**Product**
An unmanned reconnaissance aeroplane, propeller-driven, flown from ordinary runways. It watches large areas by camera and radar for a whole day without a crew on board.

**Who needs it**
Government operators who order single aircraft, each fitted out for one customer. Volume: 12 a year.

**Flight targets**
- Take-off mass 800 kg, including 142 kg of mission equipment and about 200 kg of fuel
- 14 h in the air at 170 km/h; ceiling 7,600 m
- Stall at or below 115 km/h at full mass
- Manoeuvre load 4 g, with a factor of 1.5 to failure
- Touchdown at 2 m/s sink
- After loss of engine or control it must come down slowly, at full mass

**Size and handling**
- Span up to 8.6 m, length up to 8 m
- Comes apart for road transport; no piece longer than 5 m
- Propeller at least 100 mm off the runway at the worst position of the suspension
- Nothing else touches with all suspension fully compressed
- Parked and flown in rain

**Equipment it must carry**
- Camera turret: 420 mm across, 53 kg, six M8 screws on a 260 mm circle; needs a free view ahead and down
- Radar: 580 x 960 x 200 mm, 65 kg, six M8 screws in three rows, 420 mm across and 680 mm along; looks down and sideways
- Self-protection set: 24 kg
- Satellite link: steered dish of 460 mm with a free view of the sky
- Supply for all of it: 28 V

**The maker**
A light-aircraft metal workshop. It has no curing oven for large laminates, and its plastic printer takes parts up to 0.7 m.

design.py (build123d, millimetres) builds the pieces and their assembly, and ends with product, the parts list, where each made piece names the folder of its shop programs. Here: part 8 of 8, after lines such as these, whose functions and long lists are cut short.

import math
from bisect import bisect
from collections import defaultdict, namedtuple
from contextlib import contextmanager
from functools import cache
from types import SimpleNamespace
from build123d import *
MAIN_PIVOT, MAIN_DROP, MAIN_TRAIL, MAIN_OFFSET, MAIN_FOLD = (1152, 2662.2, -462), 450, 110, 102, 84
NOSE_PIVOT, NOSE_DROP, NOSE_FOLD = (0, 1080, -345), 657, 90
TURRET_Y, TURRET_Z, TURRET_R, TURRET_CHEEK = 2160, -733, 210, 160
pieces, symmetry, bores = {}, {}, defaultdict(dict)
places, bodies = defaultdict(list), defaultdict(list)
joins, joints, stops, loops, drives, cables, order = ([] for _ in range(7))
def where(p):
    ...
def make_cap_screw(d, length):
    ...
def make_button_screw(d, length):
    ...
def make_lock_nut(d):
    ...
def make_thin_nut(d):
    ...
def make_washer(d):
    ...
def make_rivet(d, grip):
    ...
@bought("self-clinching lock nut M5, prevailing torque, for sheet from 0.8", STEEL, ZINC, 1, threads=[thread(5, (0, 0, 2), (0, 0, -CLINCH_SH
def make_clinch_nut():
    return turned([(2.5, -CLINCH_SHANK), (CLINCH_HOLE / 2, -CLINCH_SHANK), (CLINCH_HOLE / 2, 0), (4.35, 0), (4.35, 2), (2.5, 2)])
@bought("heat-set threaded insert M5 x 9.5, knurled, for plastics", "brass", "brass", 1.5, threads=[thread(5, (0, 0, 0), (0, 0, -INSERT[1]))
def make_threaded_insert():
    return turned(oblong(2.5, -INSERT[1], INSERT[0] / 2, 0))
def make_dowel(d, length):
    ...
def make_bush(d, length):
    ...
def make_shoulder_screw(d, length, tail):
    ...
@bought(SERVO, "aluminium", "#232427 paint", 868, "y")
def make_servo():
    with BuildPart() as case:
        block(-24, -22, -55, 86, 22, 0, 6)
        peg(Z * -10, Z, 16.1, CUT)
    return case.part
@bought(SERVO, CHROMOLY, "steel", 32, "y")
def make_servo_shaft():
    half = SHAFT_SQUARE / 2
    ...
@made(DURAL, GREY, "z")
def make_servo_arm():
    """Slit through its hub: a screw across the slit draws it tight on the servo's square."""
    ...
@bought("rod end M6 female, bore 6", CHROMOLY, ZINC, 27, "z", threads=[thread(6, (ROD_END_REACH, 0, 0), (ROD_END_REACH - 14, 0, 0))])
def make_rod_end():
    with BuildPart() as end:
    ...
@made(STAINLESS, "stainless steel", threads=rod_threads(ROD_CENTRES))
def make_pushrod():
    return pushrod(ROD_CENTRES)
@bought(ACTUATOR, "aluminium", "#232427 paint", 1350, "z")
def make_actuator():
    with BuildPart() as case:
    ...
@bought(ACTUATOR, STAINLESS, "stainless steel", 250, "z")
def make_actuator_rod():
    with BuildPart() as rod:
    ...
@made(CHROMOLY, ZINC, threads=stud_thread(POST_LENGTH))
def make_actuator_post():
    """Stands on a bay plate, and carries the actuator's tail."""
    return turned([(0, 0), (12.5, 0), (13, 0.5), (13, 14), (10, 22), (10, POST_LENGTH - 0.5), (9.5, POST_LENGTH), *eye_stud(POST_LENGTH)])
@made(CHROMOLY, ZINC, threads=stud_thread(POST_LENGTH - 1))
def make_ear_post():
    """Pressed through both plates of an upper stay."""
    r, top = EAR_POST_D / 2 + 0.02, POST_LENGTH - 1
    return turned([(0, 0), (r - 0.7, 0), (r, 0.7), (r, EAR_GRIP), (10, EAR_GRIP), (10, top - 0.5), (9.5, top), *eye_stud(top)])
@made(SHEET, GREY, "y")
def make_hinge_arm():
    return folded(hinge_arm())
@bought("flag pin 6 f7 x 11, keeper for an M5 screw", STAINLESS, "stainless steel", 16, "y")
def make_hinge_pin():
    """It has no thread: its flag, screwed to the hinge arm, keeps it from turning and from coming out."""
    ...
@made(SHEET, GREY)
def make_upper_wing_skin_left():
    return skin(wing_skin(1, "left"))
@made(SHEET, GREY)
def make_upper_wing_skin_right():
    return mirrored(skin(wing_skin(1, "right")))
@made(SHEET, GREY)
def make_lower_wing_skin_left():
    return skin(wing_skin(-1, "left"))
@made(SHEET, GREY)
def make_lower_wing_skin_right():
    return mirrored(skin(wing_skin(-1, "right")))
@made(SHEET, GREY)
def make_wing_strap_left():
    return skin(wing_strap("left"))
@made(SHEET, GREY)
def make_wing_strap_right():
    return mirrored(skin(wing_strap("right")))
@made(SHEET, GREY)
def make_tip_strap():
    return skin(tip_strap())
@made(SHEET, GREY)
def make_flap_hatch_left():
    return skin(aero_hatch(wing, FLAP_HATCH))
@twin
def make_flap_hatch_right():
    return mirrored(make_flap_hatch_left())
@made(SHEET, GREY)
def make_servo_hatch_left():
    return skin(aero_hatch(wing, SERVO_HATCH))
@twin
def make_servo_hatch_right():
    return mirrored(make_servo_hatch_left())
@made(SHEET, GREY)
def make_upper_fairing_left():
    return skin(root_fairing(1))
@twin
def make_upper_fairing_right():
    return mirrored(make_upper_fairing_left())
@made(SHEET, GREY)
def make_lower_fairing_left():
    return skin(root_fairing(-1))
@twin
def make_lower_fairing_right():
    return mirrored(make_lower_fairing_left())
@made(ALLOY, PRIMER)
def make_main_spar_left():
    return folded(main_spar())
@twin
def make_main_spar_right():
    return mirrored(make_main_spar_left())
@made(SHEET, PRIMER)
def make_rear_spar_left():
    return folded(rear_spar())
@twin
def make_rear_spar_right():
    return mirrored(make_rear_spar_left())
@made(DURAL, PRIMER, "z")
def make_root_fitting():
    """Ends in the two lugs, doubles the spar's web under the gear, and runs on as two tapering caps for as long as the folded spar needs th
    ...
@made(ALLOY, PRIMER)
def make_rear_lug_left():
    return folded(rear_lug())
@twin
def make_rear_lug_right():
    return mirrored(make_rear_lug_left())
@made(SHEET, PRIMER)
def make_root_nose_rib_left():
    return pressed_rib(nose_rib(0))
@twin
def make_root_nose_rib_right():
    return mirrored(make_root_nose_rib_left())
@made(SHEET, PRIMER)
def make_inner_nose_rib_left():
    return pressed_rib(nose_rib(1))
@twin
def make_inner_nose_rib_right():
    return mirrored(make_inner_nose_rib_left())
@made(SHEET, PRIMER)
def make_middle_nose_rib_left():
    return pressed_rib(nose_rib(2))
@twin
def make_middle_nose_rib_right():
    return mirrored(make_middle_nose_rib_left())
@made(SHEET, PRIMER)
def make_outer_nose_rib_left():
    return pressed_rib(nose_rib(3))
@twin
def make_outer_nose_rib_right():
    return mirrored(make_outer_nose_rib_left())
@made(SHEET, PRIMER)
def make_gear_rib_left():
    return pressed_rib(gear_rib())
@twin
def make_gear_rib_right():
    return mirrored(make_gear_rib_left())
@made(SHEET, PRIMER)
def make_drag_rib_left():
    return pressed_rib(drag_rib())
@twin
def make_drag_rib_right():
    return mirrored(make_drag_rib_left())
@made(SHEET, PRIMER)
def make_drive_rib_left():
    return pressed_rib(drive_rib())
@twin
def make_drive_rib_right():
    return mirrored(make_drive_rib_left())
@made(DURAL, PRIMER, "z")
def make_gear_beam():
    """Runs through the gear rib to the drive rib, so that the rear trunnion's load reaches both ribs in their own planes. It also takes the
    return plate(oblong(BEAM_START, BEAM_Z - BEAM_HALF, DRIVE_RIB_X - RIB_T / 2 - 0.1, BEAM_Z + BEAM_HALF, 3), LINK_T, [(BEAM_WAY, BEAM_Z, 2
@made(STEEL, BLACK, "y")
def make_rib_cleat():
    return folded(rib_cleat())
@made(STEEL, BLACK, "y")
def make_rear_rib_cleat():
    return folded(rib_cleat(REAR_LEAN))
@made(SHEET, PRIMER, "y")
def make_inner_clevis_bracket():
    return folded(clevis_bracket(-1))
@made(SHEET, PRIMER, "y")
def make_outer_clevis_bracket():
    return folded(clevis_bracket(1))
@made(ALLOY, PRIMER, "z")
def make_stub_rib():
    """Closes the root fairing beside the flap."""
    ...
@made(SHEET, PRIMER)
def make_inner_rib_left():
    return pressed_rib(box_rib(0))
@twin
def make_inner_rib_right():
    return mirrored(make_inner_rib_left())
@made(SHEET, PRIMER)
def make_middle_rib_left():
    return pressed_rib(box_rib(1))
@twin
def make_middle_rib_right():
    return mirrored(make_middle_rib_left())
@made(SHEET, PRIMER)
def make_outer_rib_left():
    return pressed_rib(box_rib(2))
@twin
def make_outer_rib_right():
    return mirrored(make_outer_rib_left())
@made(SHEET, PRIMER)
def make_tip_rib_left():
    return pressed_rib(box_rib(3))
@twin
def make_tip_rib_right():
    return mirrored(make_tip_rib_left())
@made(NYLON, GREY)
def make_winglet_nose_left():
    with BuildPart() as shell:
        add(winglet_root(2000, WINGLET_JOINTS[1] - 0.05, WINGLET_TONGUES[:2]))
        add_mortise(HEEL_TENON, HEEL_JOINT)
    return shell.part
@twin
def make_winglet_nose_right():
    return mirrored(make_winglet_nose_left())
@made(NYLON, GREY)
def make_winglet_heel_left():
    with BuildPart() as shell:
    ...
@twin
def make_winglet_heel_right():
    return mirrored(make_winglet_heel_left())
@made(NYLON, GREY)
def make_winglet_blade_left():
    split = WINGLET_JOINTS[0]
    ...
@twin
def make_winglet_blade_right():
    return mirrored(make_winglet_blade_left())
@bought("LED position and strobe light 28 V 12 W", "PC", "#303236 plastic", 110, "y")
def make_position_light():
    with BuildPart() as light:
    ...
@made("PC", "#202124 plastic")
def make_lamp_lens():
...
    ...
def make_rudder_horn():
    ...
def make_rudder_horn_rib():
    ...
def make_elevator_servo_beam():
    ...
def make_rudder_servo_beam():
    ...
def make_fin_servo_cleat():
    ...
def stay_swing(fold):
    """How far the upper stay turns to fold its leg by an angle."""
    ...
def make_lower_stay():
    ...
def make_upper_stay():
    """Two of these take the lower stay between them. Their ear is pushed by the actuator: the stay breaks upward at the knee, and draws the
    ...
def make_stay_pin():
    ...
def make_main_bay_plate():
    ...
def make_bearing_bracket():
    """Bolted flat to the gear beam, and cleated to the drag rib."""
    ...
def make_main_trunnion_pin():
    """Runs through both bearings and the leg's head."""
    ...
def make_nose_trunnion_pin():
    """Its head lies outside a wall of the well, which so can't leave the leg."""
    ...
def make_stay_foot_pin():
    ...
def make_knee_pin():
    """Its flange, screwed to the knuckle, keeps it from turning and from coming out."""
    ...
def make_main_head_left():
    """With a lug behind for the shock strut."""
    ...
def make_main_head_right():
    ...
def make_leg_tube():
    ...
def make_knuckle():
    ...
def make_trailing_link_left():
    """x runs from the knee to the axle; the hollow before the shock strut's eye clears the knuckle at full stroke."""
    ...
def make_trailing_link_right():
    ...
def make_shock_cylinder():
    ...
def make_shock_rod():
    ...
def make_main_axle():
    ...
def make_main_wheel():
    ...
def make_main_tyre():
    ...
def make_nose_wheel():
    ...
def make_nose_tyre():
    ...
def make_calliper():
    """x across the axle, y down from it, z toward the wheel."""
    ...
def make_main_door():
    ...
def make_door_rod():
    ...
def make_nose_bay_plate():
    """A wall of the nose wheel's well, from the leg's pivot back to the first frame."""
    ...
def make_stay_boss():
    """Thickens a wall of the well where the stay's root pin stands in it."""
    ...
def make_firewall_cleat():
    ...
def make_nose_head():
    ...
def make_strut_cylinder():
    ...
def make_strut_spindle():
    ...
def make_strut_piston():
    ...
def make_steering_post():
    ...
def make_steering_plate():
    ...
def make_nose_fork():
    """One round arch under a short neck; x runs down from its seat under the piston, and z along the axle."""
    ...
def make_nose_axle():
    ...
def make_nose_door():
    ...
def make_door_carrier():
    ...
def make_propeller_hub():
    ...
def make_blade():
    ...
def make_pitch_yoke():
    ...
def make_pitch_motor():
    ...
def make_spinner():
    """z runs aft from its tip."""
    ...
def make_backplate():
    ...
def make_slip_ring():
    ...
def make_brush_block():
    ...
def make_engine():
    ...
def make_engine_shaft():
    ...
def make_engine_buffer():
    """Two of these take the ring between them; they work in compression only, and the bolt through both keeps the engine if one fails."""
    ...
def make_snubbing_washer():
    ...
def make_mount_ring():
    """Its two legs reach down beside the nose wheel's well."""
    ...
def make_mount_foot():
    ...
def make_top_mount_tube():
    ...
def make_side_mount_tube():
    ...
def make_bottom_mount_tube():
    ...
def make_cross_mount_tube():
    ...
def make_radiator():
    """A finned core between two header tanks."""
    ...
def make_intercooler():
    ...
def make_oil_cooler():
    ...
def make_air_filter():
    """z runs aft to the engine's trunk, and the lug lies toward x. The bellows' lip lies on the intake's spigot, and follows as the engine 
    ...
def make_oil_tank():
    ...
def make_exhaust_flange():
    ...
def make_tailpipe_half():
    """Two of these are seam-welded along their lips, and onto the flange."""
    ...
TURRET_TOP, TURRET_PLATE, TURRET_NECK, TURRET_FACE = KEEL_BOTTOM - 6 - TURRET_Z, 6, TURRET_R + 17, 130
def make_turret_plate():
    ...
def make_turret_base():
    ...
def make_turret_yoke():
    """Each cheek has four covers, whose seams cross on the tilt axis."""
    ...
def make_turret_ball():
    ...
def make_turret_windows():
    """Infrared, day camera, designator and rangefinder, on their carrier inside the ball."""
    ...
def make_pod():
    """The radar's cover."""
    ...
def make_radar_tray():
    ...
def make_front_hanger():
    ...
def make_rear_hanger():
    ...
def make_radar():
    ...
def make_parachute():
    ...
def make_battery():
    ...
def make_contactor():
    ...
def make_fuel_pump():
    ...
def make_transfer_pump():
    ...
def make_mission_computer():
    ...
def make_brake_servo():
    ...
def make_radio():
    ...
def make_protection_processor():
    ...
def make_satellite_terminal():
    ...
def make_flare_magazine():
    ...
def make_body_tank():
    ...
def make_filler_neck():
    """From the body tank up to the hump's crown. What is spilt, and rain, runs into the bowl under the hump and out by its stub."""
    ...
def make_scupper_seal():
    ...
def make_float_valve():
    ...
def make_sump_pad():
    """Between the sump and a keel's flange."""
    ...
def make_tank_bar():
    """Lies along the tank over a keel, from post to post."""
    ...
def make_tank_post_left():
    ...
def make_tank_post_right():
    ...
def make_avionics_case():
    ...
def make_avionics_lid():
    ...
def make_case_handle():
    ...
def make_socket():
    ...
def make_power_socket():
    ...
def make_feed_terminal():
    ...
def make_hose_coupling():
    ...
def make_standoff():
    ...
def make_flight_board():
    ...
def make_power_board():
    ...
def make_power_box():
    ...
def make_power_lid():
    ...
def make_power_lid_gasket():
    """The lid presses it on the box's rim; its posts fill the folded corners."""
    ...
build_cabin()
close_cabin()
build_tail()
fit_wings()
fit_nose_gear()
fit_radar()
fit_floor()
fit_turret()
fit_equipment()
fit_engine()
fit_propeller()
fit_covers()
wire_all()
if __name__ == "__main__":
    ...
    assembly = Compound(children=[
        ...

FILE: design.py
        *[at * make_well_roof() for at in places["Well roof"]],  # Well roof
        *[at * make_firewall_gland() for at in places["Firewall gland"]],  # Firewall gland
        *[at * make_frame_doubler() for at in places["Frame doubler"]],  # Frame doubler
        *[at * make_carry_plate() for at in places["Carry plate"]],  # Carry plate
        *[at * make_carry_spacer() for at in places["Carry spacer"]],  # Carry spacer
        *[at * make_bridle_spool() for at in places["Bridle spool"]],  # Bridle spool
        *[at * make_wing_pin() for at in places["Wing pin"]],  # Wing pin
        *[at * make_floor() for at in places["Floor"]],  # Floor
        *[at * make_plug_bracket() for at in places["Plug bracket"]],  # Plug bracket
        *[at * make_cowl_inlet_left() for at in places["Cowl inlet left"]],  # Cowl inlet left
        *[at * make_cowl_inlet_right() for at in places["Cowl inlet right"]],  # Cowl inlet right
        *[at * make_bay_vent() for at in places["Bay vent"]],  # Bay vent
        *[at * make_air_intake() for at in places["Air intake"]],  # Air intake
        *[at * make_chin_seal() for at in places["Chin seal"]],  # Chin seal
        *[at * make_chin_duct() for at in places["Chin duct"]],  # Chin duct
        *[at * make_belly_scoop_left() for at in places["Belly scoop left"]],  # Belly scoop left
        *[at * make_belly_scoop_right() for at in places["Belly scoop right"]],  # Belly scoop right
        *[at * make_front_sensor_fairing() for at in places["Front sensor fairing"]],  # Front sensor fairing
        *[at * make_rear_sensor_fairing_left() for at in places["Rear sensor fairing left"]],  # Rear sensor fairing left
        *[at * make_rear_sensor_fairing_right() for at in places["Rear sensor fairing right"]],  # Rear sensor fairing right
        *[at * make_warning_sensor() for at in places["Warning sensor"]],  # Warning sensor
        *[at * make_flow_vane() for at in places["Flow vane"]],  # Flow vane
        *[at * make_whip_aerial() for at in places["Whip aerial"]],  # Whip aerial
        *[at * make_rod_aerial() for at in places["Rod aerial"]],  # Rod aerial
        *[at * make_stop_switch() for at in places["Stop switch"]],  # Stop switch
        *[at * make_compass() for at in places["Compass"]],  # Compass
        *[at * make_upper_tailplane_skin_left() for at in places["Upper tailplane skin left"]],  # Upper tailplane skin left
        *[at * make_upper_tailplane_skin_right() for at in places["Upper tailplane skin right"]],  # Upper tailplane skin right
        *[at * make_lower_tailplane_skin_left() for at in places["Lower tailplane skin left"]],  # Lower tailplane skin left
        *[at * make_lower_tailplane_skin_right() for at in places["Lower tailplane skin right"]],  # Lower tailplane skin right
        *[at * make_tailplane_strap() for at in places["Tailplane strap"]],  # Tailplane strap
        *[at * make_inner_tailplane_nose_rib() for at in places["Inner tailplane nose rib"]],  # Inner tailplane nose rib
        *[at * make_outer_tailplane_nose_rib() for at in places["Outer tailplane nose rib"]],  # Outer tailplane nose rib
        *[at * make_fin_nose_skin_left() for at in places["Fin nose skin left"]],  # Fin nose skin left
        *[at * make_fin_nose_skin_right() for at in places["Fin nose skin right"]],  # Fin nose skin right
        *[at * make_fin_strap() for at in places["Fin strap"]],  # Fin strap
        *[at * make_fin_hatch() for at in places["Fin hatch"]],  # Fin hatch
        *[at * make_fin_skin_left() for at in places["Fin skin left"]],  # Fin skin left
        *[at * make_fin_skin_right() for at in places["Fin skin right"]],  # Fin skin right
        *[at * make_front_bulkhead() for at in places["Front bulkhead"]],  # Front bulkhead
        *[at * make_rear_bulkhead() for at in places["Rear bulkhead"]],  # Rear bulkhead
        *[at * make_front_bulkhead_flange() for at in places["Front bulkhead flange"]],  # Front bulkhead flange
        *[at * make_rear_bulkhead_flange() for at in places["Rear bulkhead flange"]],  # Rear bulkhead flange
        *[at * make_tailplane_spar() for at in places["Tailplane spar"]],  # Tailplane spar
        *[at * make_tailplane_rear_spar() for at in places["Tailplane rear spar"]],  # Tailplane rear spar
        *[at * make_inner_tailplane_rib() for at in places["Inner tailplane rib"]],  # Inner tailplane rib
        *[at * make_outer_tailplane_rib() for at in places["Outer tailplane rib"]],  # Outer tailplane rib
        *[at * make_tailplane_tip() for at in places["Tailplane tip"]],  # Tailplane tip
        *[at * make_stern_post() for at in places["Stern post"]],  # Stern post
        *[at * make_fin_spar() for at in places["Fin spar"]],  # Fin spar
        *[at * make_fin_front_spar() for at in places["Fin front spar"]],  # Fin front spar
        *[at * make_fin_cleat() for at in places["Fin cleat"]],  # Fin cleat
        *[at * make_post_cleat() for at in places["Post cleat"]],  # Post cleat
        *[at * make_fin_root_rib() for at in places["Fin root rib"]],  # Fin root rib
        *[at * make_lower_fin_rib() for at in places["Lower fin rib"]],  # Lower fin rib
        *[at * make_upper_fin_rib() for at in places["Upper fin rib"]],  # Upper fin rib
        *[at * make_stern_shelf() for at in places["Stern shelf"]],  # Stern shelf
        *[at * make_fin_cap() for at in places["Fin cap"]],  # Fin cap
        *[at * make_navigation_aerial() for at in places["Navigation aerial"]],  # Navigation aerial
        *[at * make_front_dorsal_fairing() for at in places["Front dorsal fairing"]],  # Front dorsal fairing
        *[at * make_middle_dorsal_fairing() for at in places["Middle dorsal fairing"]],  # Middle dorsal fairing
        *[at * make_rear_dorsal_fairing() for at in places["Rear dorsal fairing"]],  # Rear dorsal fairing
        *[at * make_elevator() for at in places["Elevator"]],  # Elevator
        *[at * make_elevator_root_rib() for at in places["Elevator root rib"]],  # Elevator root rib
        *[at * make_elevator_inner_rib() for at in places["Elevator inner rib"]],  # Elevator inner rib
        *[at * make_elevator_former() for at in places["Elevator former"]],  # Elevator former
        *[at * make_elevator_tip_rib() for at in places["Elevator tip rib"]],  # Elevator tip rib
        *[at * make_elevator_closure() for at in places["Elevator closure"]],  # Elevator closure
        *[at * make_elevator_tip() for at in places["Elevator tip"]],  # Elevator tip
        *[at * make_elevator_joiner() for at in places["Elevator joiner"]],  # Elevator joiner
        *[at * make_elevator_horn() for at in places["Elevator horn"]],  # Elevator horn
        *[at * make_rudder() for at in places["Rudder"]],  # Rudder
        *[at * make_rudder_foot_rib() for at in places["Rudder foot rib"]],  # Rudder foot rib
        *[at * make_rudder_top_rib() for at in places["Rudder top rib"]],  # Rudder top rib
        *[at * make_rudder_former() for at in places["Rudder former"]],  # Rudder former
        *[at * make_rudder_shoe() for at in places["Rudder shoe"]],  # Rudder shoe
        *[at * make_rudder_cap() for at in places["Rudder cap"]],  # Rudder cap
        *[at * make_rudder_horn() for at in places["Rudder horn"]],  # Rudder horn
        *[at * make_rudder_horn_rib() for at in places["Rudder horn rib"]],  # Rudder horn rib
        *[at * make_elevator_servo_beam() for at in places["Elevator servo beam"]],  # Elevator servo beam
        *[at * make_rudder_servo_beam() for at in places["Rudder servo beam"]],  # Rudder servo beam
        *[at * make_fin_servo_cleat() for at in places["Fin servo cleat"]],  # Fin servo cleat
        *[at * make_lower_stay() for at in places["Lower stay"]],  # Lower stay
        *[at * make_upper_stay() for at in places["Upper stay"]],  # Upper stay
        *[at * make_stay_pin() for at in places["Stay pin"]],  # Stay pin
        *[at * make_main_bay_plate() for at in places["Main bay plate"]],  # Main bay plate
        *[at * make_bearing_bracket() for at in places["Bearing bracket"]],  # Bearing bracket
        *[at * make_main_trunnion_pin() for at in places["Main trunnion pin"]],  # Main trunnion pin
        *[at * make_nose_trunnion_pin() for at in places["Nose trunnion pin"]],  # Nose trunnion pin
        *[at * make_stay_foot_pin() for at in places["Stay foot pin"]],  # Stay foot pin
        *[at * make_knee_pin() for at in places["Knee pin"]],  # Knee pin
        *[at * make_main_head_left() for at in places["Main head left"]],  # Main head left
        *[at * make_main_head_right() for at in places["Main head right"]],  # Main head right
        *[at * make_leg_tube() for at in places["Leg tube"]],  # Leg tube
        *[at * make_knuckle() for at in places["Knuckle"]],  # Knuckle
        *[at * make_trailing_link_left() for at in places["Trailing link left"]],  # Trailing link left
        *[at * make_trailing_link_right() for at in places["Trailing link right"]],  # Trailing link right
        *[at * make_shock_cylinder() for at in places["Shock cylinder"]],  # Shock cylinder
        *[at * make_shock_rod() for at in places["Shock rod"]],  # Shock rod
        *[at * make_main_axle() for at in places["Main axle"]],  # Main axle
        *[at * make_main_wheel() for at in places["Main wheel"]],  # Main wheel
        *[at * make_main_tyre() for at in places["Main tyre"]],  # Main tyre
        *[at * make_nose_wheel() for at in places["Nose wheel"]],  # Nose wheel
        *[at * make_nose_tyre() for at in places["Nose tyre"]],  # Nose tyre
        *[at * make_calliper() for at in places["Calliper"]],  # Calliper
        *[at * make_main_door() for at in places["Main door"]],  # Main door
        *[at * make_door_rod() for at in places["Door rod"]],  # Door rod
        *[at * make_nose_bay_plate() for at in places["Nose bay plate"]],  # Nose bay plate
        *[at * make_stay_boss() for at in places["Stay boss"]],  # Stay boss
        *[at * make_firewall_cleat() for at in places["Firewall cleat"]],  # Firewall cleat
        *[at * make_nose_head() for at in places["Nose head"]],  # Nose head
        *[at * make_strut_cylinder() for at in places["Strut cylinder"]],  # Strut cylinder
        *[at * make_strut_spindle() for at in places["Strut spindle"]],  # Strut spindle
        *[at * make_strut_piston() for at in places["Strut piston"]],  # Strut piston
        *[at * make_steering_post() for at in places["Steering post"]],  # Steering post
        *[at * make_steering_plate() for at in places["Steering plate"]],  # Steering plate
        *[at * make_nose_fork() for at in places["Nose fork"]],  # Nose fork
        *[at * make_nose_axle() for at in places["Nose axle"]],  # Nose axle
        *[at * make_nose_door() for at in places["Nose door"]],  # Nose door
        *[at * make_door_carrier() for at in places["Door carrier"]],  # Door carrier
        *[at * make_propeller_hub() for at in places["Propeller hub"]],  # Propeller hub
        *[at * make_blade() for at in places["Blade"]],  # Blade
        *[at * make_pitch_yoke() for at in places["Pitch yoke"]],  # Pitch yoke
        *[at * make_pitch_motor() for at in places["Pitch motor"]],  # Pitch motor
        *[at * make_spinner() for at in places["Spinner"]],  # Spinner
        *[at * make_backplate() for at in places["Backplate"]],  # Backplate
        *[at * make_slip_ring() for at in places["Slip ring"]],  # Slip ring
        *[at * make_brush_block() for at in places["Brush block"]],  # Brush block
        *[at * make_engine() for at in places["Engine"]],  # Engine
        *[at * make_engine_shaft() for at in places["Engine shaft"]],  # Engine shaft
        *[at * make_engine_buffer() for at in places["Engine buffer"]],  # Engine buffer
        *[at * make_snubbing_washer() for at in places["Snubbing washer"]],  # Snubbing washer
        *[at * make_mount_ring() for at in places["Mount ring"]],  # Mount ring
        *[at * make_mount_foot() for at in places["Mount foot"]],  # Mount foot
        *[at * make_top_mount_tube() for at in places["Top mount tube"]],  # Top mount tube
        *[at * make_side_mount_tube() for at in places["Side mount tube"]],  # Side mount tube
        *[at * make_bottom_mount_tube() for at in places["Bottom mount tube"]],  # Bottom mount tube
        *[at * make_cross_mount_tube() for at in places["Cross mount tube"]],  # Cross mount tube
        *[at * make_radiator() for at in places["Radiator"]],  # Radiator
        *[at * make_intercooler() for at in places["Intercooler"]],  # Intercooler
        *[at * make_oil_cooler() for at in places["Oil cooler"]],  # Oil cooler
        *[at * make_air_filter() for at in places["Air filter"]],  # Air filter
        *[at * make_oil_tank() for at in places["Oil tank"]],  # Oil tank
        *[at * make_exhaust_flange() for at in places["Exhaust flange"]],  # Exhaust flange
        *[at * make_tailpipe_half() for at in places["Tailpipe half"]],  # Tailpipe half
        *[at * make_turret_plate() for at in places["Turret plate"]],  # Turret plate
        *[at * make_turret_base() for at in places["Turret base"]],  # Turret base
        *[at * make_turret_yoke() for at in places["Turret yoke"]],  # Turret yoke
        *[at * make_turret_ball() for at in places["Turret ball"]],  # Turret ball
        *[at * make_turret_windows() for at in places["Turret windows"]],  # Turret windows
        *[at * make_pod() for at in places["Pod"]],  # Pod
        *[at * make_radar_tray() for at in places["Radar tray"]],  # Radar tray
        *[at * make_front_hanger() for at in places["Front hanger"]],  # Front hanger
        *[at * make_rear_hanger() for at in places["Rear hanger"]],  # Rear hanger
        *[at * make_radar() for at in places["Radar"]],  # Radar

        *[at * make_parachute() for at in places["Parachute"]],  # Parachute
        *[at * make_battery() for at in places["Battery"]],  # Battery
        *[at * make_contactor() for at in places["Contactor"]],  # Contactor
        *[at * make_fuel_pump() for at in places["Fuel pump"]],  # Fuel pump
        *[at * make_transfer_pump() for at in places["Transfer pump"]],  # Transfer pump
        *[at * make_mission_computer() for at in places["Mission computer"]],  # Mission computer
        *[at * make_brake_servo() for at in places["Brake servo"]],  # Brake servo
        *[at * make_radio() for at in places["Radio"]],  # Radio
        *[at * make_protection_processor() for at in places["Protection processor"]],  # Protection processor
        *[at * make_satellite_terminal() for at in places["Satellite terminal"]],  # Satellite terminal
        *[at * make_flare_magazine() for at in places["Flare magazine"]],  # Flare magazine
        *[at * make_body_tank() for at in places["Body tank"]],  # Body tank
        *[at * make_filler_neck() for at in places["Filler neck"]],  # Filler neck
        *[at * make_scupper_seal() for at in places["Scupper seal"]],  # Scupper seal
        *[at * make_float_valve() for at in places["Float valve"]],  # Float valve
        *[at * make_sump_pad() for at in places["Sump pad"]],  # Sump pad
        *[at * make_tank_bar() for at in places["Tank bar"]],  # Tank bar
        *[at * make_tank_post_left() for at in places["Tank post left"]],  # Tank post left
        *[at * make_tank_post_right() for at in places["Tank post right"]],  # Tank post right
        *[at * make_avionics_case() for at in places["Avionics case"]],  # Avionics case
        *[at * make_avionics_lid() for at in places["Avionics lid"]],  # Avionics lid
        *[at * make_case_handle() for at in places["Case handle"]],  # Case handle
        *[at * make_socket() for at in places["Socket"]],  # Socket
        *[at * make_power_socket() for at in places["Power socket"]],  # Power socket
        *[at * make_feed_terminal() for at in places["Feed terminal"]],  # Feed terminal
        *[at * make_hose_coupling() for at in places["Hose coupling"]],  # Hose coupling
        *[at * make_standoff() for at in places["Standoff"]],  # Standoff
        *[at * make_flight_board() for at in places["Flight board"]],  # Flight board
        *[at * make_power_board() for at in places["Power board"]],  # Power board
        *[at * make_power_box() for at in places["Power box"]],  # Power box
        *[at * make_power_lid() for at in places["Power lid"]],  # Power lid
        *[at * make_power_lid_gasket() for at in places["Power lid gasket"]],  # Power lid gasket
        *[at * make_cap_screw(10, 40) for at in places["Cap screw M10x40"]],  # Cap screw M10x40
        *[at * make_lock_nut(10) for at in places["Lock nut M10"]],  # Lock nut M10
        *[at * make_dowel(16, 26) for at in places["Dowel 16x26"]],  # Dowel 16x26
        *[at * make_cap_screw(8, 40) for at in places["Cap screw M8x40"]],  # Cap screw M8x40
        *[at * make_lock_nut(8) for at in places["Lock nut M8"]],  # Lock nut M8
        *[at * make_cap_screw(6, 20) for at in places["Cap screw M6x20"]],  # Cap screw M6x20
        *[at * make_lock_nut(6) for at in places["Lock nut M6"]],  # Lock nut M6
        *[at * make_cap_screw(6, 25) for at in places["Cap screw M6x25"]],  # Cap screw M6x25
        *[at * make_bush(20, 9) for at in places["Bush 20x9"]],  # Bush 20x9
        *[at * make_thin_nut(10) for at in places["Thin nut M10"]],  # Thin nut M10
        *[at * make_rivet(4, 6) for at in places["Rivet 4x6"]],  # Rivet 4x6
        *[at * make_rivet(6, 7) for at in places["Rivet 6x7"]],  # Rivet 6x7
        *[at * make_cap_screw(4, 10) for at in places["Cap screw M4x10"]],  # Cap screw M4x10
        *[at * make_cap_screw(5, 25) for at in places["Cap screw M5x25"]],  # Cap screw M5x25
        *[at * make_lock_nut(5) for at in places["Lock nut M5"]],  # Lock nut M5
        *[at * make_thin_nut(6) for at in places["Thin nut M6"]],  # Thin nut M6
        *[at * make_shoulder_screw(6, 10, 18) for at in places["Shoulder screw 6x10x18"]],  # Shoulder screw 6x10x18
        *[at * make_bush(6, 4) for at in places["Bush 6x4"]],  # Bush 6x4
        *[at * make_button_screw(5, 10) for at in places["Button screw M5x10"]],  # Button screw M5x10
        *[at * make_rivet(6, 5) for at in places["Rivet 6x5"]],  # Rivet 6x5
        *[at * make_rivet(4, 6.7) for at in places["Rivet 4x6.7"]],  # Rivet 4x6.7
        *[at * make_cap_screw(8, 20) for at in places["Cap screw M8x20"]],  # Cap screw M8x20
        *[at * make_cap_screw(8, 30) for at in places["Cap screw M8x30"]],  # Cap screw M8x30
        *[at * make_rivet(6, 17.5) for at in places["Rivet 6x17.5"]],  # Rivet 6x17.5
        *[at * make_rivet(6, 11) for at in places["Rivet 6x11"]],  # Rivet 6x11
        *[at * make_shoulder_screw(10, 23, 15) for at in places["Shoulder screw 10x23x15"]],  # Shoulder screw 10x23x15
        *[at * make_dowel(12, 16) for at in places["Dowel 12x16"]],  # Dowel 12x16
        *[at * make_bush(20, 7) for at in places["Bush 20x7"]],  # Bush 20x7
        *[at * make_bush(16, 7) for at in places["Bush 16x7"]],  # Bush 16x7
        *[at * make_bush(12, 15) for at in places["Bush 12x15"]],  # Bush 12x15
        *[at * make_cap_screw(8, 90) for at in places["Cap screw M8x90"]],  # Cap screw M8x90
        *[at * make_cap_screw(6, 85) for at in places["Cap screw M6x85"]],  # Cap screw M6x85
        *[at * make_bush(20, 21) for at in places["Bush 20x21"]],  # Bush 20x21
        *[at * make_shoulder_screw(12, 55, 8) for at in places["Shoulder screw 12x55x8"]],  # Shoulder screw 12x55x8
        *[at * make_washer(16) for at in places["Washer M16"]],  # Washer M16
        *[at * make_lock_nut(16) for at in places["Lock nut M16"]],  # Lock nut M16
        *[at * make_shoulder_screw(6, 5, 8) for at in places["Shoulder screw 6x5x8"]],  # Shoulder screw 6x5x8
        *[at * make_bush(10, 4) for at in places["Bush 10x4"]],  # Bush 10x4
        *[at * make_shoulder_screw(10, 5, 24) for at in places["Shoulder screw 10x5x24"]],  # Shoulder screw 10x5x24
        *[at * make_cap_screw(10, 25) for at in places["Cap screw M10x25"]],  # Cap screw M10x25
        *[at * make_cap_screw(6, 55) for at in places["Cap screw M6x55"]],  # Cap screw M6x55
        *[at * make_thin_nut(16) for at in places["Thin nut M16"]],  # Thin nut M16
        *[at * make_cap_screw(3, 6) for at in places["Cap screw M3x6"]],  # Cap screw M3x6
        *[at * make_cap_screw(10, 110) for at in places["Cap screw M10x110"]],  # Cap screw M10x110
    ])

    product = {
        "name": "Bussard reconnaissance drone",
        "yearly": 12,

        "pieces": {name: entry for name, entry in pieces.items() if places[name]},
        "bodies": dict(bodies),
        "joins": joins,
        "joints": joints,
        "stops": stops,
        "loops": loops,
        "drives": drives,
        # The 28 V bus: two generators of 70 A and two batteries feed it through the contactor, whose coil the stop switch opens; a second pole earths the ignition.
        # The bus enters the power box by two feed-through terminals of 150 A, on 25 square millimetres; with everything on at once it carries 125 A.
        # Outlets of the power board, each on 4 square millimetres and two contacts of 23 A a pole, with the CAN pair (servos and actuators have their drivers, encoders and end switches inside):
        #   each wing's drives, fuse 20 A: gear actuator 6 A, flap actuator 6 A, aileron servo 4 A, level sender    each wing's sensors, 7.5 A: pitot probe, landing light, tip sensor, position light
        #   nose gear, 15 A: actuator 6 A, steering servo 4 A    tail, 10 A: elevator and rudder servos 4 A each, compass    propeller pitch, 5 A: 3 A through engine harness, brushes and slip ring
        #   turret, 20 A: 12.5 A    radar, 30 A: 21.4 A    satellite terminal, radio, mission computer and protection processor, 25 A: 16.8 A
        #   each side's fuel pump 3 A and transfer pump 2 A, 7.5 A (the left one also the body tank's sender)    brake servo, 5 A    avionics, 3 A
        # The flight board makes 5 V and 3.3 V, reads the vanes, feeds the navigation aerial through its coax, closes the parachute's firing line, and commands the engine (CAN), radio and turret (RS-232).
        # It reads the three level senders over CAN, and runs the transfer pumps only while the body tank has room; the float valves shut if it fails to.
        # Turret and radar send their pictures by Ethernet to the mission computer, which passes them to radio and satellite terminal. The protection processor feeds warning sensors and magazines.
        # Every cable and hose of a wing or the tail parts at a plug or coupling on the floor.
        "cables": cables,
        "order": order,
        "tolerances": {"together": [["Carry spacer", "Carry plate"]]},  # the dowels' holes are reamed through the bonded pack
        "tools": [{"on": "Turret ball-1", "at": where((0, TURRET_Y - TURRET_FACE, TURRET_Z)), "payload_kg": 0}],  # the rated 142 kg are on board: turret, radar and self-protection
        "show": [
            {"move": {"propeller": 240, "left flap": 30, "right flap": 30, "elevator": 20, "rudder": 20, "blade 1 pitch": -7}, "seconds": 1.25, "steady": True},
            {"move": {"propeller": 600, "left leg upper stay": stay_swing(MAIN_FOLD), "right leg upper stay": stay_swing(MAIN_FOLD), "nose leg upper stay": stay_swing(NOSE_FOLD)}, "seconds": 1.75, "steady": True},
            {"move": {"propeller": 900, "turret pan": 120, "turret tilt": 55, "left aileron": -15, "right aileron": 20}, "seconds": 1.5, "steady": True},
        ],
        "spec": {"grams": 600000, "size": [7800, 7170, None], "volts": 28},  # the take-off mass of 800 kg, less an estimated 200 kg of fuel
    }
